We keep getting asked by chemical terminals for a dry-break coupler: the valve coupling on the end of a loading arm that joins it to the adapter low on a road tanker, and comes off again almost dry. One operator handles it all day, so keep it to 10.5 kg, with no more than 100 N to release it and 200 N to work the valve. At most 15 ml may drip at each disconnection. He must not be able to open it before it's locked on, or take it off while it's open.

It bolts to the arm's 4 inch TTMA flange: 168 mm across, eight 11 mm holes on a 149.2 mm circle. You may use the first 25 mm of the arm's 102 mm bore, and the space behind the flange is free outside its own circle. The tanker has a 4 inch API RP 1004 adapter with an aluminium rim, 165.1 mm across with a 45 degree back. I don't have the rim's thickness, so check a sample. The adapter's own poppet must be pushed in at least 45 mm, against up to 500 N. Stay within 200 mm from flange face to mouth and, seen from the mouth, inside a 330 mm square at rest. The liquids are toluene, xylene, hexane and the like, at 0 to 70 °C, outdoors. They build up static, so moving metal in the liquid has to be earthed to the arm. The pump gives 5 bar. The coupler must hold 18 bar undamaged, and a 27 bar kick from a slammed valve without bursting.

Plan on 1,500 a year at a factory cost under 450 euros. We're valve makers with our own foundry and machine shop, but there's no heat treatment furnace, and our rubber press can't cure perfluoro compounds.

## Design

## What the pressure does to a 4 inch valve

I size at 20 bar for the 18 asked, and at 30 for the 27 bar kick. The valve seals in a 110 mm bore, 9,503 mm² in area. A 750 N spring loads the seal.

- Shut valve at 20 bar: 2.0 × 9,503 + 750 = 19.8 kN. In a kick: 29.3 kN.
- Parting load on the adapter at 20 bar: 19.8 + 0.5 kN from its spring = 20.3 kN.

## Choices that set the layout

| Question | Option | At the brief's limits | Verdict |
|---|---|---|---|
| Drive the poppet | Rack and pinion, 45 mm in half a turn | 14.3 mm pinion × 17.1 kN = 245 Nm, or 1.4 kN at a 170 mm handle; needs its own lock | Out |
| | Crank and links, past dead centre at both ends | Pressure holds it shut | Chosen |
| Grip the rim | Twelve 10 mm balls | 2 kN on each point, about 3.8 GPa on aluminium: dents | Out |
| | Four hooks, 24 mm wide | Contact spread along the rim | Chosen |
| Body metal | Stainless | About 1.1 litres of metal, so 9 kg for the body alone | Out |
| | Aluminium | About 3 kg | Chosen |

## Getting the links past the shaft

A 26.5 mm crank lifts the poppet 52.7 mm in 192 degrees, and rests 6 degrees past dead centre at each end. The links must therefore reach round the shaft, so they are hooked. The hook bends them, so each lies in a slot in the shaft's side, 5 mm from its centre. At the throat a link is 24 mm deep and 15 mm thick, with its middle 19 mm off the line of pull. At 9.9 kN that gives 27 + 130 = 157 MPa. Beside a plain round shaft it would sit 10 mm farther out and see about 225 MPa, above the 205 MPa yield of 304. Our duplex 2205 would bear that, but the links wouldn't fit, as the neck clears them by only 2 mm.

The shaft runs in two 20 mm bushes, 77 mm apart. The nearer one carries 10.4 kN on 20 × 15 mm, or 35 MPa against a rating of 140. At the slots the shaft sees about 165 MPa.

Shut, the links' heels hang 15 mm into the arm's bore. That keeps the body at 181 mm; raising the shaft to bring them inside would make it 196 mm, and heavier.

## One seal for two faces

The product seal must close on our poppet's cone and on the adapter's face. It rides in a carrier that slides on a wave spring. As the poppet lifts, the carrier follows for about 1 mm and presses on the adapter before the cone leaves the seal. A fixed seal would have to take up all the linkage's play in rubber.

## Hooks, collar and interlock

Each hook carries 5.1 kN on a 6 mm stainless spring pin, whose rating must still be got; in plain steel it is 26 kN. The rim's 45 degree back also spreads the hooks, so a collar slides 11 mm forward over their heels. Uncoupled, the heels catch a groove in the collar and hold it back. The adapter presses the hooks' tails in and frees it.

The handle's hub is a cam beside the collar's lip. With the collar back, the lip lies 1.5 mm over a flat, and the handle stops after about 4 degrees. With the valve open, the round part lets the collar retreat only 3.5 mm, which leaves about 6 mm of each 9 mm heel covered.

## Releasing and turning by hand

A half-ring lever round the neck pulls the collar back. Its fulcrum is 75 mm from the jaws and 220 mm from the bail's grip. Two collar springs give 99 N together, so the squeeze is 99 × 73.5 / 220 = 33 N plus friction.

The adapter's 500 N acts on the crank at up to 27.9 mm: 13.9 Nm, or 82 N at a knob 170 mm out. A 200 mm arm would ease this, but 200 + 24 of knob + 112 of lever makes 336 mm, which is too wide.

## Making 1,500 a year without a furnace

The aluminium castings, all but the poppet, stay as cast, with about 90 MPa yield, so their sections are sized for that. The thinnest neck wall is 3.7 mm, where the links need room: 2.0 × 58.8 / 3.7 = 32 MPa.

An outside firm heat treats the poppet to T6 before we turn it.

| Piece | Material | Process | What it asks of the shape |
|---|---|---|---|
| Body | A356 | Gravity die, sand core; machined, hard anodised | Draft, thick sections that feed each other |
| Poppet | A356-T6 | Gravity die, T6 outside, turned, anodised | Legs and pockets draw one way |
| Handle, collar lever | A356 | Gravity die, machined, painted | Draft; jaws open to a disc cutter |
| Collar | 316 | Investment cast, bored | Bores widen toward one end |
| Latches, crank | 316 | Investment cast; holes reamed or broached | No undercut in the wax die |
| Shaft, gland | Duplex 2205; 316 for the gland | Turned from bar | Journals, or bore and grooves, in one chucking |
| Guide pins | 304 | Turned from bar | Plain pin |
| Links | Duplex 2205 | Laser cut from 15 mm plate, reamed | Flat profile |
| Bail | 304 | Bent rod | One bend radius |
| Seal carrier | 6061-T6 | Turned from tube, anodised | Radial grooves |
| Product seal | FKM | Compression moulded | Flash off the sealing faces |
| Coil springs | 304 | Coiled | Closed ends |

The cost aim keeps the product seal in our own press. FKM suits the listed solvents and stays elastic at 0 °C. The O-rings are bought in FFKM, because changing them means taking off the handle or stripping the valve.

## Bought parts and assembly

Bought: wrapped bushes, clevis and spring pins, split pins, shims, O-rings, wave spring, circlip, screws, lock nut and washer.

1. Latch springs, latches and their pins go into the body.
2. The collar slides on from the flange end, then the lever. Springs, guide pins and grub screws follow, then the bail.
3. End sleeve, wave spring and the carrier with its seals.
4. Poppet, links and crank, pinned together, go in through the mouth.
5. The shaft goes in from the side, then gland and circlip. The crank's pin is driven through the flange opening.
6. Handle, shoulder screw and nut.

## Against the brief

| Target | Verdict |
|---|---|
| 10.5 kg | Estimated at 9.5 kg, above my own aim of 8.5, and without the fifth catch and the pull-out arm; to be weighed with both |
| Release, 100 N | 33 N before friction; to be tested |
| Valve, 200 N | 82 N before friction with the pump stopped. Missed when shutting against the pump, at an estimated 270 N: stop the pump first until the arm is made to pull out to 250 mm, for 270 × 170 / 250 = 184 N. That is close, so measure the 270 N first; then the arm's slide and catch have to be worked out |
| 15 ml spill | A 1 mm gap inside the seal's bead holds about 9 ml; to be tested |
| Interlock | Missed, though met in normal use: 4 degrees and 3.5 mm. It senses the collar, not the adapter, so pressing all four tails in at once by hand would defeat it. A fifth catch must hold the collar until the adapter pushes in a plunger too stiff for a spare finger; its spring has to be worked out |
| Flange; 25 mm of arm bore | Met: 168 mm across, eight 11 mm holes on a 149.2 mm circle; 15 mm of the bore used |
| Space behind the flange | Met; the handle stays outside the flange's circle, beginning 84.5 mm from the axis against 84 |
| Adapter | Hooks take a rim up to about 11.5 mm thick; check thickness and front edge on a sample |
| Push in 45 mm against 500 N | Met: 52.7 mm of stroke less the 1 mm gap leaves 51.7 mm |
| 200 mm long, 330 mm across | Met: 181 mm, and 306 mm at the wider rest position |
| Solvents, 0 to 70 °C, outdoors | Solvents met for those listed; FKM rules out ketones. Both rubbers stand far more than 70 °C, but some FFKM grades stiffen near 0 °C, so the rings' low limit must be got and the grade chosen by it. Outdoors, plain steel would rust, and zinc only delays it, so collar springs, latch pins, grub screws and the shoulder screw with its nut and washer are stainless. 304 is softer than spring steel, so the collar springs are 52.3 mm long when free, not 49, for the same 99 N. The shoulder screw sees only 270 × 170 / 16 / 50 = 57 MPa. Stainless latch pins may hold less than 26 kN, so get their rating |
| Earthing | To be tested. Shaft and linkage reach the body through the circlip's bare groove. Poppet, carrier and the body's flange are anodised, which insulates, so the poppet's pin hole, the wave spring's seats and the flange's nut faces are masked and stay bare. Their paths, and the one from flange to arm, must be measured, also with the valve half open, where links and crank meet only through a PTFE-lined bush; if that insulates, it needs a conductive lining |
| 5 and 18 bar | To be tested. On yield at 20 bar, links and shaft would have only 1.2 to 1.3 in 304 and 316. The 14 mm clevis pins would have only about 1.1 in A4-70, as simple beams: 19,800 × 45 / 8 / 269 = 414 MPa, against 450. All would be under the usual 1.5, so links and shaft are duplex 2205 (450 MPa yield), for 450 / 165 = 2.7 before any notch, and the pins are 17-4PH bought aged (725), for 725 / 414 = 1.75. They still need a proof test |
| 27 bar kick | In 304, 316 and A4-70, links, shaft and clevis pins would yield locally. In the stronger metal the pins don't, with 414 × 29.3 / 19.8 = 613 MPa against 725. For links and shaft that isn't shown: the sums leave out the stress peaks at the links' 2 mm throat corner and the 1 mm corners of the shaft's slots. Work these out, and give the corners a larger radius if they pass 450. As cast, the poppet's lug is estimated to tear at 33 kN, against 26.4. That 1.25 is thin for a casting, so the poppet gets its T6; to be tested |
| 1,500 a year, no furnace, our press | Met by the processes above, with the poppet's T6 done outside |
| 450 euros | Not costed, which must be done before release. Cast aluminium, laser-cut links and our own seal serve it; the FFKM rings, the stronger metals, the poppet's T6 and the two changes still to come work against it, and FKM rings are the fallback |

The model below doesn't have the fifth catch or the pull-out arm yet, and both must be in before I release it.

design.py (build123d, millimetres) builds the pieces and their assembly, and ends with product, the parts list, where each made piece names the folder of its shop programs. Its other words: bodies: what moves as one, the first standing still; joins: how the copies of a body hold; joints: a tree, each at 0 in the pose drawn; after: joints that move first; holds_by: the pair that keeps a setting, or hand, or load; flexible: thin and springy; stops: copies that meet at the end of a range; loops: pins that close a linkage; followers: pushed along until they touch; springs: their two ends; order: each copy with the way it comes from, and how far; show: about six seconds of the product at work; stands: false if it is held, hung or bolted down; mounted: what a wall, door or bench holds; set: formed after fitting; along: threaded on before the wire is fixed; part_of: the larger machine; yearly: how many are made in a year; spec: the ratings, loads, sizes and flows of such a product; turn: leaves its place by turning; aside: pushed off its place meanwhile. Part 1 of 2:

FILE: design.py
"""Chemical bottom loading dry-break coupler, 4 inch. Heights count from the flange face, the mouth is up, the handle is at -y."""
import math

from build123d import *


# Body. Sections are rows of (radius, height) or (radius, height, corner radius).
LENGTH = 181
FLANGE_R, FLANGE_T, BOLT_CIRCLE, BOLT_D, BOLTS = 84, 13, 149.2, 11, 8  # 4 inch TTMA flange
NECK_R, RIB_R, RIB_Z, RIB_TOP = 62.5, 85.2, 59.3, 68  # the guide rib carries the collar's rear bore
RING_R, RING_Z, LAND_R, LAND_Z, RIM_R, RIM_Z = 93, 110.5, 99.7, 143.5, 106.3, 160
MOUTH_R, FLOOR_Z = 82.8, 124.5  # takes the 165.1 mm rim of a 4 inch API RP 1004 adapter
RECESS_R, RECESS_Z, CARRIER_R, LEDGE_Z, THROAT_R, THROAT_Z = 63.5, 111, 55, 90, 45.5, 87.5
DRAFT = 2
SLOPE = math.tan(math.radians(DRAFT))
RIM_GROOVES, RIM_GROOVE_R, RIM_GROOVE_WIDE = (166.5, 174.5), 103.8, 3
RIB_SLOPE, FLANGE_SLOPE = [math.tan(math.radians(a)) for a in (10, 0.5)]  # the rib's slope frees the die, so the nuts' face can lie almost flat
NECK = [(FLANGE_R + 5, FLANGE_T - 5 * FLANGE_SLOPE), (NECK_R, FLANGE_T + (FLANGE_R - NECK_R) * FLANGE_SLOPE, 3),
        (NECK_R, RIB_Z, 3), (NECK_R + 30, RIB_Z + 30 * RIB_SLOPE)]  # the flange's top is drafted
SOCKET_R = 11  # room for a socket on the flange's nuts
WAIST_R = 68  # an 11 mm wall, which feeds the guide rib's root as the casting freezes
WAIST = [(WAIST_R, 71, 4), (WAIST_R, 101.5, 6), (84, 109.5, 3)]  # under the collar
RIM = [(RIM_R, RIM_Z, 1.5), *[p for z in RIM_GROOVES for p in ((RIM_R, z - RIM_GROOVE_WIDE, 2.5), (RIM_GROOVE_R, z, 1.5), (RIM_R, z + RIM_GROOVE_WIDE, 2.5))], (RIM_R, LENGTH, 1)]
BODY_OUTSIDE = [(FLANGE_R, 0), (FLANGE_R, 50), (RIB_R, 52), (RIB_R, RIB_TOP), *WAIST, (RING_R, RING_Z),
                (RING_R, LAND_Z, 0.5), (LAND_R, LAND_Z), (LAND_R, RIM_Z), *RIM]
FLOW_BORE = [(58, 0), (57, 77, 4)]
MOUTH = [(98, LENGTH), (93.3, 173, 15), (93.3, 160, 12), (MOUTH_R, 145, 8), (MOUTH_R, 131), (76.3, FLOOR_Z), (RECESS_R + 1.5, FLOOR_Z),
         (RECESS_R, FLOOR_Z - 1.5), (RECESS_R, RECESS_Z), (CARRIER_R + 1.3, RECESS_Z), (CARRIER_R, RECESS_Z - 2.5), (CARRIER_R, LEDGE_Z),
         (THROAT_R, LEDGE_Z), (THROAT_R, THROAT_Z)]
BODY_INSIDE = [*FLOW_BORE, *MOUTH[::-1]]
LINK_WAY, LINK_WAY_W = [(56.5, 77), (56.5, 80), (49.9, LEDGE_Z + 2)], 50  # a notch in the throat, through which the links swing
RELIEF_R, RELIEF_Z, RELIEF_ANGLE, RELIEF_END = 58.8, 78, 24, 11  # milled in the flow bore up to the notch; both stand 2 clear of the links
ANODISE = 0.04  # the hard coat's thickness; half of it grows outward, so it closes a bore by as much
LATCH_ANGLES = (45, 135, 225, 315)
WINDOW_W, WINDOW_Z, WINDOW_TOP, WINDOW_BACK = 25, 108, 148.5, 62
WINDOW_CORNERS = (5, 3)  # bottom and top, round for the cutters
PIVOT_R, PIVOT_Z, PIN_D, PIN_L, NOTCH_W = 85, 118, 6, 40, 10
POCKET_R, POCKET_D, POCKET_Z = 71.5, 8.5, 94  # latch spring pockets
GUIDE_X, GUIDE_D, GUIDE_HOLE, GUIDE_TOP, GRUB_M, GRUB_L, GRUB_THREAD = 76, 6.7, 6.8, 66, 8, 8, 11.5
GRUB_SUNK, DRILL_POINT = 1.5, 0.3 * GUIDE_HOLE  # the grub screws lie well under the gasket face

# Shaft and bushes, along y. The shut valve hangs on links and shaft: 6 kN at the working pressure, 20 kN at the design pressure, 29 kN in a surge
DESIGN_BAR, WORKING_BAR, WAVE_FORCE = 20, 5.5, 750
SHAFT_Z, MIDDLE_D, SHAFT_D, END_D, FIT = 25.5, 29.8, 20, 16, 0.06
BOSS_R, BOSS_Y, BLIND_R, BLIND_Y, BUTTRESS_R = 20, -29, 16, 33.5, 9.5  # the bosses reach in to the clevis pins, which keeps the shaft's span short
STRUT_W, STRUT_BACK, STRUT_Z = 14, 2, 84  # a strut on each boss carries its load into the wall, and feeds it as the casting freezes
BEARING_D, BEARING_L, SLEEVE_Y, END_PLAY = 23, 15, 33, 0.4  # wrapped bushes 20 x 23 x 15, in the gland and in the blind boss
GLAND_D, GLAND_L, GLAND_Y, GLAND_BORE, GLAND_HEAD = 30, 49.5, -28.5, 20.2, 2
CLIP_Y, CLIP_BORE, CLIP_GROOVE, CLIP_SLOT, CLIP_T = GLAND_Y - GLAND_L, 32, 33.7, 1.3, 1.2  # DIN 472 32 x 1.2
LEAD_IN_Y, LEAD_IN = CLIP_Y + GLAND_HEAD + 0.5, (CLIP_BORE - GLAND_D) / 2 / math.tan(math.radians(30))  # the O-rings pass the circlip's groove untouched
CORD, GROOVE_W, GROOVE_DEEP, OUTER_RINGS, INNER_RINGS = 2.5, 3.4, 2, (22, 29), (8, 15)
NOSE_Y, HUB_Y, FLAT_AT = -84.5, -120.5, 14
SLOT_AT, SLOT_W, SLOT_CORNER = 5, 18, 1  # each link lies in a slot in the shaft's side, close to its line of pull
BLIND_END = SLEEVE_Y + BEARING_L
SHAFT_END = BLIND_END - 0.8

# Crank, links and poppet
THROW, LINK_L, OVER, CRANK_W, LINK_T, CLEVIS_D, CLEVIS_HOLE = 26.5, 82, 6, 15, 15, 14, 14.1
CRANK_HUB_R, CRANK_EYE_R, CRANK_PIN_ANGLE, BUSH_D = 21, 13, 64, 16
SWING = 180 + 2 * OVER  # the crank rests past dead centre at both ends
CRANK_X, CRANK_Z = -THROW * math.sin(math.radians(OVER)), SHAFT_Z - THROW * math.cos(math.radians(OVER))
LINK_LEAN = math.degrees(math.asin(-CRANK_X / LINK_L))
LUG_Z = CRANK_Z + LINK_L * math.cos(math.radians(LINK_LEAN))
STROKE = 2 * (SHAFT_Z - CRANK_Z)
LINK = [(0, -0.5, 11.6), (5.6, -16.2, -5), (14.2, -2.05, 11.5), (16, 30, 20), (0, LINK_L, 13), (-23.1, 40.5, -30), (5.1, 12.4, -2)]  # the heel and the throat stop on the shaft
LINK_Y = CRANK_W / 2 + 0.1
LIFT = 14.9  # the links' heels hang this far under the flange, in the arm's bore
FACE_Z, POPPET_R, SKIRT_R, SKIRT_Z, DISC_Z, HUB_Z, LEG_END, LUG_R = 123.5, 50, 45.3, 107, 115, 101, 36, 22
POPPET_EDGE = [(SKIRT_R, LEG_END), (SKIRT_R, 117.8), (POPPET_R, FACE_Z - 1), (POPPET_R, FACE_Z)]
LEG_ANGLES, PIP_R, PIP_Z, CENTRE_DEEP = (60, 180, 300), 4, LUG_Z - LUG_R - 4, 3.5

# Seal carrier and seals
CARRIER_Z, CARRIER_STEP, SEAT_R, SEAT_Z, BEAD_R, BEAD_Z, BEAD_W = 96, 113, 55, 116, 57.6, 118, 3
CARRIER_FORWARD = 5  # the wave spring is slack after this travel, with the O-ring still 2 mm inside its bore
BIG_CORD, BIG_RING_ID, BIG_RING_Z, BIG_GROOVE_R, BIG_GROOVE_W = 5, 101, 101.5, CARRIER_R - 4.2, 6.7  # filled to 70%
CARRIER_OUTSIDE = [(CARRIER_R - 0.6, CARRIER_Z), (CARRIER_R - 0.1, CARRIER_Z + 0.5), (CARRIER_R - 0.1, CARRIER_STEP), (RECESS_R - 0.3, CARRIER_STEP),
                   (RECESS_R - 0.3, FACE_Z - 0.5), (RECESS_R - 0.8, FACE_Z)]
CARRIER_INSIDE = [(SEAT_R, FACE_Z), (SEAT_R, SEAT_Z), (THROAT_R, SEAT_Z), (THROAT_R, CARRIER_Z)]
SEAL_R, SEAL_BEAD = SEAT_R + 0.4, (BEAD_Z - 0.3, BEAD_Z + BEAD_W + 0.3)  # tight in its seat, and its outer bead is squeezed in the groove
SEAL = [(THROAT_R + 0.2, SEAT_Z), (SEAL_R, SEAT_Z), (SEAL_R, SEAL_BEAD[0]), *[(BEAD_R - 0.7, z, 0.8) for z in SEAL_BEAD], (SEAL_R, SEAL_BEAD[1]),
        (SEAT_R, FACE_Z), (54.3, FACE_Z), (52.6, 126, 1.5), (50.9, FACE_Z), (POPPET_R + 0.1, FACE_Z), (POPPET_R + 0.1, 122.5),
        (46.6, 121, 2.5), (THROAT_R + 0.2, 118)]  # drawn unloaded: the poppet's cone squeezes the inner bead; the front bead meets the adapter as the poppet lifts

# Collar
LIP_R, LIP_Z, LIP_T, COLLAR_R, COLLAR_TOP, STEP_Z = 101, 50.5, 5, 108, 149, 132
SLEEVE_R, BAND_R, BEADS, RIBS = 90, 98, (99, 123), 8
ROOT_W, ROOT_H = 1.5, 2  # the step at the root of the lip
COLLAR_OUTSIDE = [(LIP_R, LIP_Z, 2), (LIP_R, LIP_Z + LIP_T, 2), (SLEEVE_R + ROOT_W, LIP_Z + LIP_T, 0.5), (SLEEVE_R + ROOT_W, LIP_Z + LIP_T + ROOT_H, 0.8),
                  (SLEEVE_R, LIP_Z + LIP_T + ROOT_H, 0.5), (SLEEVE_R, 86, 10), (BAND_R, BEADS[0] - 2.2), (101, BEADS[0] - 2, 1.8), (101, BEADS[0] + 2, 1.8), (BAND_R, BEADS[0] + 2.2), (BAND_R, BEADS[1] - 2.2),
                  (101, BEADS[1] - 2, 1.8), (101, BEADS[1] + 2, 1.8), (99, BEADS[1] + 2.2), (104, 132, 6), (104, 142.5, 2), (COLLAR_R, 143, 1.5), (COLLAR_R, COLLAR_TOP, 1.5)]
COLLAR_BORES = [(100, COLLAR_TOP), (100, STEP_Z), (94, STEP_Z), (94, 97.5), (85.5, 97.5), (85.5, LIP_Z + 2), (87.5, LIP_Z)]
# The heels hook into this groove. Its 45 degree wall pulls in line with their pins, so the handle's cam cannot trip them; its top is eased to 30 degrees
CATCH = [(98.8, STEP_Z), (98.5, STEP_Z - 2.4), (97.2, STEP_Z - 2.4), (95.9, STEP_Z - 1.1)]
COLLAR_RIB = [(SLEEVE_R - 1, 85), (SLEEVE_R + 0.6, 85), (100.7, 97, 5), (100.7, 123, 3), (106.8, 132, 6), (106.8, 144), (101, 144), (101, 131), (95, 122), (95, 96)]
RIB_TOP_W, RIB_FOOT_W = 8, 16
COLLAR_FORWARD = RIM_Z - COLLAR_TOP

# Latch, as circles (radius from the axis, height, size) that its outline wraps; a negative size is hollow
LATCH_W, LATCH_HOLE, SPREAD, TAIL_Z = 24, 6.4, 17, 116
LATCH = [(68, TAIL_Z + 3, 3), (76, TAIL_Z - 2, -2), (PIVOT_R, PIVOT_Z, 6.3), (89.4, 133.7, -0.7), (92.9, 133.7, 0.5), (92.1, 141, 1.5), (79.4, 143, 2.4),
         (82, 134.9, -1.5), (79, 128.6, -4), (75.5, 125.3, -3.5), (69.5, 122.7, 2.5), (67.5, 122.7, 2.5)]

# Collar lever and bail, drawn level about the middle of the jaws
LEVER_TILT, JAW_Y, JAW_W, JAW_X, JAW_FLARE = 9.5, -0.4, 5.6, 102, 12
YOKE_IN, YOKE_OUT, YOKE_TOP, YOKE_BOTTOM, FULCRUM_Y, FULCRUM_R = 65, 78, -7.5, -18.5, 74, 3
EYE_Y, EYE_Z, EYE_R = -2, -16.6, 3.7  # the waist of each guide pin's eye, in the middle of its spring's seat
BLOCK_IN, BLOCK_OUT, BLOCK_W, BLOCK_Z, BLOCK_TOP = 93, 108, 30, -2.5, 24.5
POST_OUT, POST_W, POST_TOP = 112, 18, 21.5
BAIL_D, BAIL_HOLE, BAIL_X, BAIL_Z, BAIL_BEND, BAIL_END, COTTER_D = 8, 8.2, 100.5, 15, 12, 21, 2
BAIL_SLOT = BAIL_HOLE + 2.4  # the far block's hole is slotted sideways, for the scatter of the bent bail's span
BAIL_HALF = [(BAIL_X, BAIL_END, BAIL_Z), (BAIL_X, -16.5, BAIL_Z), (75, -81.5, 34.5), (48.5, -127, 62)]
BAIL = [*BAIL_HALF, (0, -136.5, 69), *[(-x, y, z) for x, y, z in BAIL_HALF[::-1]]]
COTTER_Y = (BLOCK_W + COTTER_D) / 2 - 0.1
ROCKED = Rot(LEVER_TILT, 0, 0) * Pos(0, -EYE_Y, -EYE_Z)  # it rocks on its fulcrum, and the guide pins keep it in place
LEVER_AT = Pos(0, 0, LIP_Z + JAW_W / 2 - (ROCKED * Pos(0, JAW_Y, 0)).position.Z) * ROCKED
SEAT_AT = LEVER_AT * Pos(0, EYE_Y, EYE_Z) * Rot(-LEVER_TILT, 0, 0)  # the springs' seats lie level
SPRING_Z = FLANGE_T + 0.5
COLLAR_SPRING = dict(wire=1.5, outer=17, active_coils=7, free_length=52.3, fitted_length=round(SEAT_AT.position.Z - SPRING_Z, 1))
LATCH_SPRING = dict(wire=1, outer=8, active_coils=12, free_length=34, fitted_length=TAIL_Z - POCKET_Z)

# Handle, drawn with its arm along -x from the shaft
ARM_RISE, REACH, KNOB_Y, KNOB_R = 10.5, 170, -168.5, 24
FLUTES, FLUTE_R, FLUTE_DEEP = 8, 6, 1.2
CAM_R, CAM_FLAT, HUB_R, SCREW_Y, SCREW_D, SCREW_L, HEAD_D, HEAD_K = 32.5, 23.5, 25.5, -111.5, 8, 40, 13, 5.5
HUB_FOOT, NUT_SEAT, NUT_WASHER_T = CAM_FLAT - HEAD_K - SCREW_L - 1.2, 14, 1.6  # the nut sits clear of the screw's thread relief
CAM = [(14.5, NOSE_Y), (14.5, -87), (25, -88.3), (25, -90.7), (CAM_R, -91.7, 1.5), (CAM_R, -103.3, 1.5), (HUB_R + 0.3, -104.2, 2), (HUB_R - 1, -110)]
ARM_PLAN = [(30, HUB_Y), (-42, HUB_Y, 150), (-114, -130.5, 200), (-146, -133.5, 25), (-162, -140.5, 10), (-190, -140.5), (-190, -124),
            (-132, -117.5, 200), (-78, -113.5, 70), (-36, -99, 20), (30, -99)]
ARM_SIDE = [(0, 16.5), (-60, 11, 200), (-REACH - 11.5, 11, 8), (-REACH - 11.5, -11.5, 10), (-80, -11.5, 200), (0, -20)]
ARM_RIB = [(-22, -91.5, 12, 13), (-80, -104.5, 11, 10), (-136, -118.5, 4, 8)]  # behind the arm: x, its back, its depth, half height at its root
GUSSET = [(-118, -129.5), (-118, -124), (-63, -119), (-63, -146)]
LOOP_D, GRIP_Y, GRIP = 15.5, -163.5, ((-52, 20), (22, 31))
LOOP_LEGS = [((-61, -116), (-61.5, -130), 20), ((23.5, -103), (31.5, -125), 26)]  # root, knee, and the fullness of the bend up to the grip
KNOB_ROOT = [(2, -139.5, 12.8, 10.4), (5.5, -133, 16.7, 10.7)]  # the neck flares into the arm: x, y and half axes
KNOB_CORE = [(6.3, -120), (5, -176, 4)]  # cored from behind
FINGERS, FINGER_PITCH, FINGER_R = 4, 20, 22
COLLAR_BACK = LIP_Z - SHAFT_Z - CAM_FLAT

UP, DOWN = (Align.CENTER, Align.CENTER, Align.MIN), (Align.CENTER, Align.CENTER, Align.MAX)
ON_SHAFT = Pos(0, 0, SHAFT_Z)
ALONG_Y = Rot(-90, 0, 0)  # turns a piece's z to +y


def polar(angle, r=1):
    return r * math.cos(math.radians(angle)), r * math.sin(math.radians(angle))


def outline(points):
    """A polygon; a third number rounds that corner."""
    with BuildSketch() as flat:
        with BuildLine():
            Polyline([p[:2] for p in points], close=True)
        make_face()
        for p in points:
            if len(p) > 2:
                fillet(flat.vertices().sort_by_distance(p[:2])[0], p[2])
    return flat.sketch


def section(rows):
    """A section closed to the axis."""
    return outline([(0, rows[0][1]), *rows, (0, rows[-1][1])])


def tangents(circles):
    """The straights of a belt laid anticlockwise round the circles."""
    runs = []
    for (x0, y0, r0), (x1, y1, r1) in zip(circles, circles[1:] + circles[:1]):
        a = math.atan2(y1 - y0, x1 - x0) + math.asin((r0 - r1) / math.hypot(x1 - x0, y1 - y0))
        runs.append(((x0 + r0 * math.sin(a), y0 - r0 * math.cos(a)), (x1 + r1 * math.sin(a), y1 - r1 * math.cos(a))))
    return runs


def wrapped(circles):
    runs = tangents(circles)
    with BuildSketch() as flat:
        with BuildLine():
            for run, following in zip(runs, runs[1:] + runs[:1]):
                TangentArc(run[1], following[0], tangent=Line(*run) % 1)
        make_face()
    return flat.sketch


def turned(sketch):
    with BuildPart() as part:
        with BuildSketch(Plane.XZ):
            add(sketch)
        revolve(axis=Axis.Z)
    return part.part


def across(y, z=SHAFT_Z):
    """A sketch plane square to the shaft: its axes are x and z, and it faces -y."""
    return Plane.XZ.offset(-y).shift_origin((0, y, z))


def body_casting(outside, inside):
    """The body's wall between two sections, with its shaft bosses and spring pads."""
    with BuildPart() as body:
        add(turned(section([(FLANGE_R + 5, -5), *NECK, (NECK_R + 30, RIB_TOP)])))
        for radius, foot, reach in ((BOSS_R, BOSS_R - 7, 100), (BUTTRESS_R, BUTTRESS_R, -100)):  # the foot leaves room for the flange's nuts
            with BuildSketch(across(0)):
                add(wrapped([(0, 0, radius), (0, -SHAFT_Z, foot)]))
            extrude(amount=reach)
            fillet(body.edges(Select.NEW).filter_by(lambda e: e.center().Z > FLANGE_T - 1), 2)
        with Locations(*[(*polar(side * 180 / BOLTS - 90, BOLT_CIRCLE / 2), FLANGE_T + 3) for side in (-1, 1)]):
            Cylinder(SOCKET_R, 2 * BOSS_R, align=UP, mode=Mode.SUBTRACT)
        with Locations((0, 0, RIB_TOP)):
            Cylinder(RIM_R + 5, LENGTH, align=UP)
        add(turned(section(outside)), mode=Mode.INTERSECT)
        with BuildSketch(Plane.YZ):  # pads for the latch springs
            with Locations((-51.5, 98), (51.5, 98)):
                RectangleRounded(18, 22, 4)
        extrude(amount=58, both=True, taper=DRAFT)
        add(turned(section(inside)), mode=Mode.SUBTRACT)
        add(turned(section(LINK_WAY)) & Box(RIM_R, LINK_WAY_W, 2 * LENGTH, align=(Align.MIN, Align.CENTER, Align.CENTER), mode=Mode.PRIVATE), mode=Mode.SUBTRACT)
        for radius, y, reach in ((BOSS_R - 1.5, BOSS_Y, 59 + BOSS_Y), (BLIND_R, BLIND_Y, BLIND_Y - 59)):  # the bosses go on inside, each under its strut
            with BuildSketch(across(y)):
                Circle(radius)
            extrude(amount=reach, taper=-3)
            foot, wall = y - math.copysign(STRUT_BACK, reach), y - reach
            with BuildSketch(Plane.YZ):
                add(outline([(foot, SHAFT_Z), (wall, SHAFT_Z), (wall, STRUT_Z), (foot, SHAFT_Z + radius)]))
            extrude(amount=STRUT_W / 2, both=True, taper=DRAFT)
    return body.part

def make_body():
    with BuildPart() as body:
        add(body_casting(BODY_OUTSIDE, BODY_INSIDE))
        with BuildSketch():  # relief for the links
            with BuildLine(mode=Mode.PRIVATE):
                middle = CenterArc((0, 0), RELIEF_R - RELIEF_END, -RELIEF_ANGLE, 2 * RELIEF_ANGLE)
            SlotArc(middle, 2 * RELIEF_END)
        extrude(amount=RELIEF_Z, mode=Mode.SUBTRACT)
        with PolarLocations(BOLT_CIRCLE / 2, BOLTS, 180 / BOLTS):
            Cylinder(BOLT_D / 2, 2 * FLANGE_T + 4, mode=Mode.SUBTRACT)
        with GridLocations(2 * GUIDE_X, 0, 2, 1):
            Cylinder(GUIDE_HOLE / 2, 2 * GUIDE_TOP, mode=Mode.SUBTRACT)
            Cylinder(GRUB_M / 2, 2 * GRUB_THREAD, mode=Mode.SUBTRACT)
            with Locations((0, 0, GUIDE_TOP)):
                Cone(GUIDE_HOLE / 2, 0, DRILL_POINT, align=UP, mode=Mode.SUBTRACT)
        for d, y, depth in ((GLAND_D, 0, FLANGE_R), (CLIP_BORE, LEAD_IN_Y, FLANGE_R), (CLIP_GROOVE, CLIP_Y, CLIP_SLOT), (BEARING_D, 0, -BLIND_END)):
            with BuildSketch(across(y)):
                Circle(d / 2)
            extrude(amount=depth, mode=Mode.SUBTRACT)
        with Locations(across(LEAD_IN_Y)):  # lead-in for the gland's O-rings
            Cone(GLAND_D / 2, CLIP_BORE / 2, LEAD_IN, align=DOWN, mode=Mode.SUBTRACT)
        low, high = WINDOW_CORNERS
        for angle in LATCH_ANGLES:
            facing = Plane.YZ.rotated((0, 0, angle))
            with BuildSketch(facing.offset(WINDOW_BACK)):
                add(outline([(-WINDOW_W / 2, WINDOW_Z, low), (WINDOW_W / 2, WINDOW_Z, low), (WINDOW_W / 2, WINDOW_TOP, high), (-WINDOW_W / 2, WINDOW_TOP, high)]))
            extrude(amount=RIM_R - WINDOW_BACK, mode=Mode.SUBTRACT)
            with Locations(Rot(0, 0, angle) * Pos(POCKET_R, 0, WINDOW_Z)):
                Cylinder(POCKET_D / 2, 2 * (WINDOW_Z - POCKET_Z), mode=Mode.SUBTRACT)
            with Locations(Rot(0, 0, angle) * Pos(PIVOT_R, 0, PIVOT_Z) * ALONG_Y):
                Cylinder(PIN_D / 2, 2 * PIN_L, mode=Mode.SUBTRACT)
            for side in (-1, 1):  # notches, so that the drill starts square
                with BuildSketch(Plane.XZ.rotated((0, 0, angle)).offset(side * PIN_L / 2)):
                    SlotCenterPoint((RING_R, PIVOT_Z), (PIVOT_R, PIVOT_Z), NOTCH_W)
                extrude(amount=side * PIN_L, mode=Mode.SUBTRACT)
    return body.part

def collar_casting(inside):
    with BuildPart() as rib:
        with BuildSketch(Plane.XZ):
            add(outline(COLLAR_RIB))
        extrude(amount=RIB_TOP_W / 2, both=True)
        for side in (-1, 1):  # the flanks slope down into the sleeve
            flank = rib.faces().sort_by(Axis.Y)[min(-side, 0)]
            extrude(flank, amount=1.41 * (RIB_FOOT_W - RIB_TOP_W) / 2, dir=(-1, side, 0))
    with BuildPart() as collar:
        add(turned(section(COLLAR_OUTSIDE)))
        with PolarLocations(0, RIBS):
            add(rib.part)
        add(turned(section(inside)), mode=Mode.SUBTRACT)
    return collar.part


def make_collar():
    return collar_casting([*COLLAR_BORES[:2], *CATCH, *COLLAR_BORES[2:]])


def latch_casting():
    with BuildPart() as latch:  # curved to the adapter's rim and the collar's bore
        with BuildSketch(Plane.XZ.rotated((0, 0, -20))):
            add(wrapped(LATCH))
        revolve(axis=Axis.Z, revolution_arc=40)
        Box(2 * RIM_R, LATCH_W, 2 * LENGTH, mode=Mode.INTERSECT)
    return latch.part.translate((-PIVOT_R, 0, -PIVOT_Z))


def make_latch():
    with BuildPart() as latch:
        add(latch_casting())
        Cylinder(LATCH_HOLE / 2, 2 * LATCH_W, rotation=(90, 0, 0), mode=Mode.SUBTRACT)
    return latch.part


def lever_eyes():
    """Flared, so that the lever rocks on its guide pins"""
    flare = math.tan(math.radians(JAW_FLARE))
    with BuildPart() as eyes:
        with Locations((-GUIDE_X, EYE_Y, EYE_Z - 1), (GUIDE_X, EYE_Y, EYE_Z - 1)):
            Cone(EYE_R - flare, EYE_R + 11 * flare, 12, align=UP)
    return eyes.part


def lever_casting():
    with BuildPart() as lever:
        with BuildSketch(Plane.XY.offset(YOKE_TOP)) as plan:
            Circle(YOKE_OUT)
            Rectangle(2 * YOKE_OUT, YOKE_OUT, align=(Align.CENTER, Align.MAX), mode=Mode.SUBTRACT)
            Rectangle(2 * BLOCK_IN + 10, POST_W - 1)
            Circle(YOKE_IN, mode=Mode.SUBTRACT)
            fillet([v for v in plan.vertices() if v.Y > 5 and abs(v.X) < BLOCK_IN], 10)
            fillet([v for v in plan.vertices() if v.Y < -5 and abs(v.X) < BLOCK_IN], 8)
        extrude(amount=YOKE_BOTTOM - YOKE_TOP, taper=DRAFT)
        with Locations((-GUIDE_X, EYE_Y, YOKE_TOP), (GUIDE_X, EYE_Y, YOKE_TOP)):  # seats for the springs
            Cone(10.6, 11, YOKE_TOP - YOKE_BOTTOM, align=DOWN)
        with Locations((0, FULCRUM_Y, YOKE_TOP)):  # bears on the guide rib
            Cylinder(FULCRUM_R, 12, rotation=(0, 90, 0))
        with Locations(LEVER_AT.inverse() * SEAT_AT):
            Box(2 * GUIDE_X + 23, 30, 10, align=DOWN, mode=Mode.SUBTRACT)
        add(lever_eyes(), mode=Mode.SUBTRACT)
        with BuildPart(mode=Mode.PRIVATE) as block:
            with BuildSketch(Plane.XY.offset(BLOCK_Z)):
                with Locations((BLOCK_IN, 0)):
                    Rectangle(BLOCK_OUT - BLOCK_IN, BLOCK_W, align=(Align.MIN, Align.CENTER))
            extrude(amount=BLOCK_TOP - BLOCK_Z, taper=1)
            fillet(block.edges().group_by(Axis.Z)[-1].filter_by(Axis.Y), 4)
        with BuildPart(mode=Mode.PRIVATE) as post:
            with BuildSketch(Plane.XY.offset(BLOCK_Z)) as waist:
                with Locations((BLOCK_IN + 1, 0)):
                    RectangleRounded(POST_OUT - BLOCK_IN - 1, POST_W, 1.5, align=(Align.MIN, Align.CENTER))
            extrude(waist.sketch, amount=POST_TOP - BLOCK_Z, taper=1)
            extrude(waist.sketch, amount=YOKE_BOTTOM - BLOCK_Z, taper=1)
            with BuildSketch(Plane.XZ):
                add(outline([(POST_OUT + 0.1, YOKE_BOTTOM - 0.01, 4), (POST_OUT + 0.1, POST_TOP + 1), (0, POST_TOP + 1), (0, YOKE_BOTTOM - 0.01)]))
            extrude(amount=POST_W, both=True, mode=Mode.INTERSECT)
        with BuildPart(mode=Mode.PRIVATE) as ramp:  # carries the block's inner edge
            with BuildSketch(Plane.XZ):
                Polygon((BLOCK_IN - 3, YOKE_TOP), (BLOCK_IN + 3, YOKE_TOP), (BLOCK_IN + 3, BLOCK_Z), (BLOCK_IN, BLOCK_Z), align=None)
            extrude(amount=(POST_W - 1) / 2, both=True)
        with PolarLocations(0, 2):
            add([block.part, post.part, ramp.part])
    return lever.part


def make_lever():
    with BuildPart() as lever:
        add(lever_casting())
        with Locations(*[Pos(0, JAW_Y, 0) * Rot(-tilt, 0, 0) for tilt in (0, JAW_FLARE)]):  # jaws flared to rock on the collar's lip
            Box(2 * JAW_X, BLOCK_W + 8, JAW_W, mode=Mode.SUBTRACT)
        with BuildSketch(Plane.XZ):
            with Locations((BAIL_X, BAIL_Z)):
                Circle(BAIL_HOLE / 2)
            with Locations((-BAIL_X, BAIL_Z)):
                SlotOverall(BAIL_SLOT, BAIL_HOLE)
        extrude(amount=BLOCK_W, both=True, mode=Mode.SUBTRACT)
    return lever.part


def make_bail():
    with BuildPart() as bail:
        with BuildLine() as path:
            FilletPolyline(BAIL, radius=BAIL_BEND)
        with BuildSketch(Plane(BAIL[0], z_dir=(0, -1, 0))):
            Circle(BAIL_D / 2)
        sweep(path=path.line)
        chamfer(bail.edges().group_by(Axis.Y)[-1], 0.5)
        with Locations((-BAIL_X, COTTER_Y, BAIL_Z), (BAIL_X, COTTER_Y, BAIL_Z)):
            Cylinder(COTTER_D / 2, 2 * BAIL_D, mode=Mode.SUBTRACT)
    return bail.part


def loop_path():
    ends = [Vector(x, GRIP_Y, z) for x, z in GRIP]
    with BuildLine() as path:
        for (root, knee, full), end, other in zip(LOOP_LEGS, ends, ends[::-1]):
            leg = Line(root, knee, mode=Mode.PRIVATE)
            Bezier(leg @ 1, leg @ 1 + leg % 1 * full, end + (end - other).normalized() * full, end)
        Line(*ends)
    return path.wire()


def handle_arm():
    with BuildPart() as arm:
        with BuildSketch(Plane.XZ) as side:
            Circle(HUB_R)
            with Locations(Rot(0, 0, ARM_RISE) * Pos(0, CAM_FLAT)):
                Rectangle(4 * HUB_R, CAM_FLAT - HUB_FOOT + 1.1, align=(Align.CENTER, Align.MAX), mode=Mode.INTERSECT)
            add(outline(ARM_SIDE))
            fillet([v for v in side.vertices() if v.X > -HUB_R - 1 and v.X < HUB_R - 1], 5)
        extrude(amount=-KNOB_Y)
        for lean in (SLOPE, -SLOPE):  # drafted both ways from the parting
            extrude(outline(ARM_PLAN), amount=2 * HUB_R, dir=(0, lean, 1), both=True, mode=Mode.INTERSECT)
        front = [f for f in arm.faces() if f.normal_at().Y < -0.5]
        fillet([e for e in arm.edges() if sum(e in f.edges() for f in front) == 1], 1.2)
    return arm.part


def handle_knob():
    bow = Axis((0.3, 0, KNOB_Y + 0.5), (0, 1, 0))
    with BuildPart() as flute:
        with BuildSketch(Plane.XY.offset(bow.position.Z)):
            with Locations((KNOB_R - FLUTE_DEEP + FLUTE_R, 0)):
                Circle(FLUTE_R)
        revolve(axis=bow, revolution_arc=138)
    with BuildPart() as knob:
        with BuildSketch(Plane.XZ):
            with BuildLine():
                tip = Line((0, KNOB_Y - KNOB_R + 3), (3, KNOB_Y - KNOB_R + 3))
                ball = JernArc(tip @ 1, tip % 1, KNOB_R - 3, 140)
                cone = PolarLine(ball @ 1, 5, 140)
                neck = JernArc(cone @ 1, cone % 1, 7, -50)
                Polyline(neck @ 1, (0, (neck @ 1).Y), tip @ 0)
            make_face()
        revolve(axis=Axis.Z)
        with PolarLocations(0, FLUTES, 180 / FLUTES):
            add(flute.part.rotate(bow, -55), mode=Mode.SUBTRACT)
        for x, y, long, half in ((0, (neck @ 1).Y, (neck @ 1).X, (neck @ 1).X), *KNOB_ROOT):
            with BuildSketch(Plane.XY.offset(y)):
                with Locations((x, 0)):
                    Ellipse(long, half)
        loft()
    return Pos(-REACH, 0, 0) * ALONG_Y * knob.part


def handle_casting(stock=0):
    path = loop_path()
    with BuildPart() as handle:
        add(ALONG_Y * turned(section(CAM)))
        split(bisect_by=Plane.XY.rotated((0, -ARM_RISE, 0)).offset(CAM_FLAT + stock), keep=Keep.BOTTOM)  # the interlock flat
        add([handle_arm(), handle_knob()])
        for x, y, deep, half in ARM_RIB:
            with BuildSketch(Plane.YZ.offset(x)):
                Polygon((y, 0), (y - 0.3, 3), (y - deep, half), (y - deep, -half), (y - 0.3, -3), align=None)
        loft(ruled=True)
        with BuildSketch(Plane(path @ 0, z_dir=path % 0)):
            Circle(LOOP_D / 2)
        sweep(path=path)
        for root, knee, _ in LOOP_LEGS:  # the legs grow square toward the arm
            leg = Edge.make_line(root, knee)
            with BuildSketch(Plane(knee, x_dir=(0, 0, 1), z_dir=leg % 0)):
                Circle(LOOP_D / 2)
            with BuildSketch(Plane(root, x_dir=(0, 0, 1), z_dir=leg % 0)):
                RectangleRounded(LOOP_D + 1, LOOP_D + 2, 4.5)
            loft()
        with BuildSketch():  # gusset between loop and arm
            with BuildLine():
                Polyline(GUSSET)
                SagittaArc(GUSSET[-1], GUSSET[0], -3)
            make_face()
        extrude(amount=3.5, both=True, taper=10)
        grip = path.edges().sort_by(SortBy.LENGTH)[-1]
        with Locations(*[grip @ 0.5 + grip % 0 * FINGER_PITCH * (k - (FINGERS - 1) / 2) + Vector(-0.06, -0.55, 0.83) * (LOOP_D / 2 + FINGER_R - 1.4) for k in range(FINGERS)]):
            Sphere(FINGER_R, mode=Mode.SUBTRACT)
        add(Pos(-REACH, 0, 0) * ALONG_Y * turned(section(KNOB_CORE)), mode=Mode.SUBTRACT)
    return handle.part


def make_handle():
    with BuildPart() as handle:
        add(handle_casting())
        Cylinder(END_D / 2, 2 * -HUB_Y + 4, rotation=(90, 0, 0), mode=Mode.SUBTRACT)
        with Locations(Rot(0, -ARM_RISE, 0) * Pos(0, SCREW_Y, CAM_FLAT)):
            CounterBoreHole(SCREW_D / 2, HEAD_D / 2 + 0.25, HEAD_K, 2 * CAM_R)
        with Locations(Rot(0, -ARM_RISE, 0) * Pos(0, SCREW_Y, HUB_FOOT)):  # the nut's seat
            Cylinder(NUT_SEAT / 2, 5, align=DOWN, mode=Mode.SUBTRACT)
    return handle.part


def poppet_casting(edge):
    """The poppet inside its turned edge."""
    with BuildPart() as lug:
        with BuildSketch(Plane.XY.offset(HUB_Z + 4)):
            Rectangle(2 * LUG_R + 1, CRANK_W + 0.4)
        extrude(amount=LUG_Z - LUG_R - HUB_Z - 4, taper=1)
        fillet(lug.edges().group_by(Axis.Z)[0].filter_by(Axis.Y), LUG_R - 4)
        with Locations((0, 0, PIP_Z)):  # a pip for the lathe's centre
            Cone(PIP_R, PIP_R + 0.3, LUG_R / 2, align=UP)
    with BuildPart() as leg:
        for z, inner, root, half in ((DISC_Z + 1, 26, 3.5, 9), (LUG_Z + 16, 30.5, 3, 8.4), (LEG_END, 39, 3, 5.5)):
            with BuildSketch(Plane.XY.offset(z)):
                Polygon((inner, -root), (SKIRT_R + 5, -half), (SKIRT_R + 5, half), (inner, root), align=None)
        loft(ruled=True)
    with BuildPart() as poppet:
        add(turned(outline([(0, HUB_Z), (21, HUB_Z, 3), (34, DISC_Z, 3), (39, DISC_Z, 3), (40, SKIRT_Z), (60, SKIRT_Z), (60, 130), (0, 130)])))
        add([lug.part, *[leg.part.rotate(Axis.Z, a) for a in LEG_ANGLES]])
        add(turned(section(edge)), mode=Mode.INTERSECT)
    return poppet.part


def make_poppet():
    with BuildPart() as poppet:
        add(poppet_casting(POPPET_EDGE))
        with Locations((0, 0, LUG_Z)):
            Cylinder(CLEVIS_HOLE / 2, CRANK_W + 2, rotation=(90, 0, 0), mode=Mode.SUBTRACT)
        with Locations((0, 0, PIP_Z)):
            Cone(CENTRE_DEEP * math.tan(math.radians(30)), 0, CENTRE_DEEP, align=UP, mode=Mode.SUBTRACT)
    return poppet.part


def make_carrier():
    with BuildPart() as carrier:
        with BuildSketch(Plane.XZ):
            add(outline(CARRIER_OUTSIDE + CARRIER_INSIDE))
            with Locations((BIG_GROOVE_R, BIG_RING_Z)):
                Rectangle(10, BIG_GROOVE_W, align=(Align.MIN, Align.CENTER), mode=Mode.SUBTRACT)
            with Locations((BEAD_R, BEAD_Z)):  # holds the seal's bead
                Rectangle(5, BEAD_W, align=(Align.MAX, Align.MIN), mode=Mode.SUBTRACT)
        revolve(axis=Axis.Z)
    return carrier.part


def make_seal():
    return turned(outline(SEAL))


def keyed_bore(d, flat):
    """The shaft's section under the crank: round, with a flat toward +x."""
    with BuildSketch() as bore:
        Circle(d / 2)
        with Locations((flat, 0)):
            Rectangle(d, d, align=(Align.MIN, Align.CENTER), mode=Mode.SUBTRACT)
    return bore.sketch


CRANK_EYE = polar(LINK_LEAN - OVER, THROW)
KEY_TURN = 90 + LINK_LEAN  # how far the flat of shaft and crank dips from +x
PIN_TURN = KEY_TURN - CRANK_PIN_ANGLE  # and their cross pin


def crank_casting():
    with BuildPart() as crank:
        with BuildSketch():
            add(wrapped([(0, 0, CRANK_HUB_R), (*CRANK_EYE, CRANK_EYE_R)]))
        extrude(amount=CRANK_W / 2, both=True)
    return crank.part


def make_crank():
    with BuildPart() as crank:
        add(crank_casting())
        with BuildSketch():
            add(keyed_bore(MIDDLE_D, FLAT_AT + FIT / 2))
            with Locations(CRANK_EYE):
                Circle(BUSH_D / 2)
        extrude(amount=CRANK_W, both=True, mode=Mode.SUBTRACT)
        with Locations(Plane((0, 0, 0), z_dir=polar(CRANK_PIN_ANGLE))):
            Cylinder(PIN_D / 2, 2 * PIN_L, mode=Mode.SUBTRACT)
    return crank.part


MIDDLE_R, JOURNAL_R, END_R = (MIDDLE_D - FIT) / 2, (SHAFT_D - 0.04) / 2, (END_D - FIT) / 2
SLOT_Y, SCREW_HOLE = LINK_Y + LINK_T / 2, SCREW_D + 0.1
MIDDLE_FROM, MIDDLE_TO, THRUST_R, THRUST_Y = GLAND_Y, LINK_Y + LINK_T + 1, BEARING_D / 2 - 0.25, SLEEVE_Y - END_PLAY  # its shoulders run against gland and sleeve
SHAFT = [(END_R - 0.7, HUB_Y + 0.7), (END_R, HUB_Y + 1.4), (END_R, NOSE_Y + 0.5), (JOURNAL_R - 1, NOSE_Y + 0.5), (JOURNAL_R, NOSE_Y + 3.5), (JOURNAL_R, MIDDLE_FROM),
         (MIDDLE_R, MIDDLE_FROM), (MIDDLE_R, MIDDLE_TO), (THRUST_R, MIDDLE_TO, 1.5), (THRUST_R, THRUST_Y),  # slim where the split pin swings past
         (JOURNAL_R, THRUST_Y), (JOURNAL_R, SHAFT_END - 1), (JOURNAL_R - 0.5, SHAFT_END)]

FLAT_FROM = -SLOT_Y - SLOT_W / 2
PIN_WAY, SCREW_WAY = polar(-CRANK_PIN_ANGLE), polar(-90 - KEY_TURN)


def make_shaft():
    with BuildPart() as shaft:  # along z, its flat toward +x, its slots toward -y
        add(turned(section(SHAFT)))
        with Locations((FLAT_AT, 0, FLAT_FROM)):
            Box(5, MIDDLE_D, SHAFT_END - FLAT_FROM, align=(Align.MIN, Align.CENTER, Align.MIN), mode=Mode.SUBTRACT)
        with BuildSketch(Plane.YZ):
            with Locations((-SLOT_AT, -SLOT_Y), (-SLOT_AT, SLOT_Y)):
                RectangleRounded(MIDDLE_D, SLOT_W, SLOT_CORNER, align=(Align.MAX, Align.CENTER))
        extrude(amount=MIDDLE_D, both=True, mode=Mode.SUBTRACT)
        for d, y, way in ((PIN_D, 0, PIN_WAY), (SCREW_HOLE, SCREW_Y, SCREW_WAY)):
            with Locations(Plane((0, 0, y), z_dir=way)):
                Cylinder(d / 2, 2 * MIDDLE_D, mode=Mode.SUBTRACT)
    return shaft.part


GLAND_R, BEARING_SEAT = (GLAND_D - ANODISE - FIT) / 2, GLAND_L - BEARING_L - 0.5
GLAND_OUTSIDE = [(CLIP_BORE / 2 - 0.1, 0), (CLIP_BORE / 2 - 0.1, GLAND_HEAD), (GLAND_R, GLAND_HEAD), (GLAND_R, GLAND_L - 1), (GLAND_R - 0.5, GLAND_L)]
GLAND_INSIDE = [(BEARING_D / 2 + 0.3, GLAND_L), (BEARING_D / 2, GLAND_L - 0.8), (BEARING_D / 2, BEARING_SEAT), (GLAND_BORE / 2, BEARING_SEAT), (GLAND_BORE / 2, 0)]


def make_gland():
    """Carries the near bearing and the four O-rings, in an anodised bore. Line pressure holds the shaft on its end and its head on the circlip,
    whose groove is bare: that earths shaft and linkage on the dry side of the seals."""
    with BuildPart() as gland:
        with BuildSketch(Plane.XZ):
            add(outline(GLAND_OUTSIDE + GLAND_INSIDE))
            with Locations(*[(GLAND_D / 2, z) for z in OUTER_RINGS], *[(SHAFT_D / 2, z) for z in INNER_RINGS]):
                Rectangle(2 * GROOVE_DEEP, GROOVE_W, mode=Mode.SUBTRACT)
        revolve(axis=Axis.Z)
    return gland.part


def tube(outer, inner, length):
    with BuildPart() as part:
        with BuildSketch():
            Circle(outer / 2)
            Circle(inner / 2, mode=Mode.SUBTRACT)
        extrude(amount=length)
    return part.part


def make_link():
    with BuildPart() as link:
        with BuildSketch():
            add(wrapped(LINK))
            with Locations((0, 0), (0, LINK_L)):
                Circle(CLEVIS_HOLE / 2, mode=Mode.SUBTRACT)
        extrude(amount=LINK_T)
    return link.part


GUIDE_Z = GRUB_SUNK + GRUB_L
GUIDE_L = GUIDE_TOP - GUIDE_Z


def make_guide_pin():
    with BuildPart() as pin:
        Cylinder(GUIDE_D / 2, GUIDE_L, align=UP)
        chamfer(pin.edges().group_by(Axis.Z)[-1], 0.5)
    return pin.part


def make_collar_spring():
    return tube(COLLAR_SPRING["outer"], COLLAR_SPRING["outer"] - 2 * COLLAR_SPRING["wire"], COLLAR_SPRING["fitted_length"])

def make_latch_spring():
    return tube(LATCH_SPRING["outer"], LATCH_SPRING["outer"] - 2 * LATCH_SPRING["wire"], LATCH_SPRING["fitted_length"])


# Bought parts
CLEVIS_L, CLEVIS_COTTER, CLEVIS_REACH, WASHER_T, SHIM_T = 55, 4, 49, 0.5, 1.5  # the shim, under the split pin, leaves the links 0.2 to 0.4 of side float


def make_o_ring(bore, cord):
    with BuildPart() as ring:
        Torus((bore + cord) / 2, cord / 2)
    return ring.part


def make_wrapped_bush(bore, outer, length):
    with BuildPart() as bush:
        Cylinder(outer / 2, length, align=UP)
        chamfer(bush.edges().filter_by(GeomType.CIRCLE), 0.4)
        Hole(bore / 2)
    return bush.part


def make_wave_spring(outer=109, inner=99, stack=2.7, waves=4):
    swing = (CARRIER_Z - LEDGE_Z - stack) / 2
    turns = [math.radians(a) for a in range(0, 360, 5)]
    rims = [Edge.make_spline([(d / 2 * math.cos(a), d / 2 * math.sin(a), swing * (1 + math.cos(waves * a))) for a in turns], periodic=True) for d in (inner, outer)]
    with BuildPart() as spring:
        extrude(Face.make_surface_from_curves(*rims), amount=stack, dir=(0, 0, 1))
    return spring.part


def make_spring_pin():
    with BuildPart() as pin:
        Cylinder(PIN_D / 2, PIN_L, align=DOWN)
        chamfer(pin.edges().filter_by(GeomType.CIRCLE), 1.3, 0.6)
        Hole(PIN_D / 2 - 1.2)
        Box(0.72, PIN_D, PIN_L, align=(Align.CENTER, Align.MAX, Align.MAX), mode=Mode.SUBTRACT)
    return pin.part


def make_clevis_pin():
    with BuildPart() as pin:
        Cylinder(CLEVIS_D / 2, CLEVIS_L, align=DOWN)
        Cylinder(11, 4, align=UP)
        chamfer(pin.edges().group_by(Axis.Z)[0] + pin.edges().group_by(Axis.Z)[-1], 1.6)
        with Locations((0, 0, -CLEVIS_REACH)):
            Cylinder(CLEVIS_COTTER / 2, 2 * CLEVIS_D, rotation=(0, 90, 0), mode=Mode.SUBTRACT)
    return pin.part


def make_split_pin(d, length, through):
    """As fitted, about the middle of the pin that it secures: the eye up, the legs bent apart."""
    with BuildPart() as pin:
        with BuildSketch(Plane.XY.offset(through / 2 + d / 2)) as wire:
            Circle(d / 2)
            Rectangle(d, d, align=(Align.MAX, Align.CENTER), mode=Mode.SUBTRACT)
        with BuildLine(Plane.XZ) as leg:
            shank = Line((0, through / 2 + d / 2), (0, -through / 2))
            bend = JernArc(shank @ 1, (0, -1), d, 60)
            PolarLine(bend @ 1, length - through - d, -30)
        sweep(wire.sketch, path=leg.line)
        mirror(about=Plane.YZ)
        with Locations(Pos(0, 0, through / 2 + 0.9 * d) * ALONG_Y):
            Torus(0.7 * d, 0.3 * d)
    return pin.part


def make_circlip(back=3.2, lug=5.4, eye=2.5, gap=6.6):
    outer = CLIP_GROOVE / 2
    with BuildPart() as ring:
        with BuildSketch():
            Circle(outer)
            with Locations((0, -back / 4)):  # it thins to half toward the lugs
                Circle(outer - 0.75 * back, mode=Mode.SUBTRACT)
            with PolarLocations(outer - lug + eye, 2, 246, 48, endpoint=True):
                Circle(eye)
                Circle(eye / 2, mode=Mode.SUBTRACT)
            Rectangle(gap, CLIP_GROOVE, align=(Align.CENTER, Align.MAX), mode=Mode.SUBTRACT)
        extrude(amount=CLIP_T)
    return ring.part


def make_shoulder_screw():
    with BuildPart() as screw:
        add(turned(section([(2.4, -11), (3, -10.4), (3, -2.6), (2.3, -2.6), (2.3, 0), (SCREW_D / 2 - 0.01, 0), (SCREW_D / 2 - 0.01, SCREW_L), (HEAD_D / 2, SCREW_L),
                            (HEAD_D / 2, SCREW_L + HEAD_K - 0.5), (HEAD_D / 2 - 0.5, SCREW_L + HEAD_K)])))
        with BuildSketch(Plane.XY.offset(SCREW_L + HEAD_K)):
            RegularPolygon(2, 6, major_radius=False)
        extrude(amount=-3.3, mode=Mode.SUBTRACT)
    return screw.part


def make_lock_nut():
    with BuildPart() as nut:
        with BuildSketch():
            RegularPolygon(5, 6, major_radius=False)
        extrude(amount=5.2)
        Cylinder(4.6, 7, align=UP)
        Hole(3)
    return nut.part


def make_grub_screw():
    with BuildPart() as screw:
        Cylinder(GRUB_M / 2, GRUB_L, align=DOWN)
        chamfer(screw.edges().group_by(Axis.Z)[0], 0.6)
        with BuildSketch():
            RegularPolygon(2, 6, major_radius=False)
        extrude(amount=-3.1, mode=Mode.SUBTRACT)
    return screw.part


if __name__ == "__main__":
    latch, link, guide, grub = make_latch(), make_link(), make_guide_pin(), make_grub_screw()
    spring_pin, latch_spring, collar_spring, clevis = make_spring_pin(), make_latch_spring(), make_collar_spring(), make_clevis_pin()
    washer, shim = [tube(20, CLEVIS_D + 0.06, t) for t in (WASHER_T, SHIM_T)]
    link_cotter, bail_cotter = make_split_pin(3.6, 22, CLEVIS_D), make_split_pin(1.75, 16, BAIL_D)
    outer_ring, inner_ring = make_o_ring(GLAND_D - 2 * CORD, CORD), make_o_ring(SHAFT_D, CORD)
    bearing = make_wrapped_bush(SHAFT_D, BEARING_D, BEARING_L)
    stations = [Rot(0, 0, a) for a in LATCH_ANGLES]
    sides = (GUIDE_X, -GUIDE_X)
    eyes = (Pos(CRANK_X, 0, CRANK_Z), Pos(0, 0, LUG_Z))
    keyed = ON_SHAFT * Rot(0, KEY_TURN, 0)
    gland_at = ON_SHAFT * Pos(0, CLIP_Y, 0) * ALONG_Y
    washer_y = LINK_Y + LINK_T
    assembly = Compound(children=[
        Pos() * make_body(),  # Body-1
        Pos() * make_collar(),  # Collar-1
        *[s * Pos(PIVOT_R, 0, PIVOT_Z) * latch for s in stations],  # Latch
        *[s * Pos(PIVOT_R, PIN_L / 2, PIVOT_Z) * ALONG_Y * spring_pin for s in stations],  # Latch pin
        *[s * Pos(POCKET_R, 0, POCKET_Z) * latch_spring for s in stations],  # Latch spring
        LEVER_AT * make_lever(),  # Collar lever-1
        LEVER_AT * make_bail(),  # Bail-1
        *[LEVER_AT * Pos(x, COTTER_Y, BAIL_Z) * bail_cotter for x in (BAIL_X, -BAIL_X)],  # Bail split pin
        *[Pos(x, 0, SPRING_Z) * collar_spring for x in sides],  # Collar spring
        *[Pos(x, 0, GUIDE_Z) * guide for x in sides],  # Guide pin
        *[Pos(x, 0, GRUB_SUNK) * Rot(180, 0, 0) * grub for x in sides],  # Grub screw
        Pos(0, 0, LEDGE_Z) * make_wave_spring(),  # Wave spring-1
        Pos() * make_carrier(),  # Seal carrier-1
        Pos() * make_seal(),  # Product seal-1
        Pos(0, 0, BIG_RING_Z) * make_o_ring(BIG_RING_ID, BIG_CORD),  # Carrier O-ring-1
        Pos() * make_poppet(),  # Poppet-1
        *[eyes[0] * Rot(0, LINK_LEAN, 0) * Pos(0, y, 0) * Rot(90, 0, 0) * link for y in (-LINK_Y, washer_y)],  # Link
        *[eye * Pos(0, -washer_y - WASHER_T, 0) * Rot(90, 0, 0) * clevis for eye in eyes],  # Clevis pin
        *[eye * Pos(0, -washer_y - WASHER_T, 0) * ALONG_Y * washer for eye in eyes],  # Washer
        *[eye * Pos(0, washer_y, 0) * ALONG_Y * shim for eye in eyes],  # Shim
        *[eye * Pos(0, CLEVIS_REACH - washer_y - WASHER_T, 0) * Rot(0, turn, 0) * link_cotter for eye, turn in zip(eyes, (90, -90))],  # Link split pin
        keyed * Rot(90, 0, 0) * make_crank(),  # Crank-1
        eyes[0] * Pos(0, -CRANK_W / 2, 0) * ALONG_Y * make_wrapped_bush(CLEVIS_D + 0.05, BUSH_D, CRANK_W),  # Crank bush-1
        ON_SHAFT * Rot(0, PIN_TURN, 0) * Pos(PIN_L / 2, 0, 0) * Rot(0, 90, 0) * spring_pin,  # Crank pin-1
        keyed * ALONG_Y * make_shaft(),  # Shaft-1
        ON_SHAFT * Pos(0, SLEEVE_Y, 0) * ALONG_Y * bearing,  # End sleeve-1
        gland_at * make_gland(),  # Gland bush-1
        gland_at * Pos(0, 0, BEARING_SEAT) * bearing,  # Gland bearing-1
        *[gland_at * Pos(0, 0, z) * outer_ring for z in OUTER_RINGS],  # Gland O-ring
        *[gland_at * Pos(0, 0, z) * inner_ring for z in INNER_RINGS],  # Shaft O-ring
        gland_at * Pos(0, 0, -CLIP_T) * make_circlip(),  # Circlip-1
        ON_SHAFT * Rot(0, ARM_RISE, 0) * make_handle(),  # Handle-1
        ON_SHAFT * Pos(0, SCREW_Y, CAM_FLAT - HEAD_K - SCREW_L) * make_shoulder_screw(),  # Shoulder screw-1
        ON_SHAFT * Pos(0, SCREW_Y, HUB_FOOT - NUT_WASHER_T) * tube(12, 6.4, NUT_WASHER_T),  # Nut washer-1
        ON_SHAFT * Pos(0, SCREW_Y, HUB_FOOT - NUT_WASHER_T) * Rot(180, 0, 0) * make_lock_nut(),  # Lock nut-1
    ])
    assembly.move(Pos(0, 0, LIFT))


def copies(name, count):
    return [f"{name}-{k + 1}" for k in range(count)]


def lever_angle(lift):
    """How far the lever turns about its fulcrum while the collar rises by lift."""
    arm = JAW - FULCRUM
    return math.degrees(math.asin(arm.Z / arm.length) - math.asin((arm.Z + lift) / arm.length))


def at(x, y, z):
    return [x, y, z + LIFT]


FULCRUM, JAW, EYE = [(LEVER_AT * Pos(0, y, z)).position for y, z in ((FULCRUM_Y, YOKE_TOP), (JAW_Y, 0), (EYE_Y, EYE_Z))]
LOCKED, PULLED = lever_angle(COLLAR_FORWARD), lever_angle(-COLLAR_BACK)
LATCHES = copies("latch", len(LATCH_ANGLES))
SEALS = {"material": "rubber FFKM", "finish": "white plastic"}
STAINLESS = {"material": "stainless steel 316", "finish": "stainless steel"}
BEARING = {"bought": "wrapped bush 20 x 23 x 15, stainless backed, PTFE lined, 140 MPa", **STAINLESS, "grams": 11}
VALVE_LOAD = round(DESIGN_BAR / 10 * math.pi * CARRIER_R ** 2 + WAVE_FORCE)

product = {
    "name": "Chemical bottom loading dry-break coupler, 4 inch",
    "yearly": 1500,
    "pieces": {
        "Body": {"folder": "body", "material": "aluminium A356", "finish": "#58585a anodised aluminium",
                 "threads": [{"male": False, "d": GRUB_M, "pitch": 1.25, "from": [x, 0, 0], "to": [x, 0, GRUB_THREAD]} for x in (GUIDE_X, -GUIDE_X)]},
        "Collar": {"folder": "collar", **STAINLESS},
        "Latch": {"folder": "latch", "material": "stainless steel 316", "finish": "#6868d8 ptfe"},
        "Collar lever": {"folder": "lever", "material": "aluminium A356", "finish": "#e0a010 paint"},
        "Bail": {"folder": "bail", "material": "stainless steel 304", "finish": "stainless steel"},  # cold-drawn rod
        "Guide pin": {"folder": "guide_pin", "material": "stainless steel 304", "finish": "stainless steel"},
        "Collar spring": {"folder": "collar_spring", "material": "stainless steel 304", "finish": "stainless steel"},
        "Latch spring": {"folder": "latch_spring", "material": "stainless steel 304", "finish": "stainless steel"},
        "Seal carrier": {"folder": "carrier", "material": "aluminium 6061-T6", "finish": "#f5b580 anodised aluminium"},
        "Product seal": {"folder": "seal", "material": "rubber FKM", "finish": "white plastic"},
        "Poppet": {"folder": "poppet", "material": "aluminium A356-T6", "finish": "#7df57d anodised aluminium"},
        "Link": {"folder": "link", "material": "stainless steel 2205", "finish": "stainless steel"},
        "Crank": {"folder": "crank", **STAINLESS},
        "Shaft": {"folder": "shaft", "material": "stainless steel 2205", "finish": "stainless steel"},
        "Gland bush": {"folder": "gland", **STAINLESS},
        "Handle": {"folder": "handle", "material": "aluminium A356", "finish": "#58585a paint"},
        "Wave spring": {"bought": f"nested wave spring 109 x 99, 3 turns of 0.9, {WAVE_FORCE} N at {CARRIER_Z - LEDGE_Z} high, free {CARRIER_Z - LEDGE_Z + CARRIER_FORWARD}",
                        "material": "stainless spring steel 301", "finish": "stainless steel", "grams": 35},
        "Carrier O-ring": {"bought": "ORING 101x5", **SEALS},
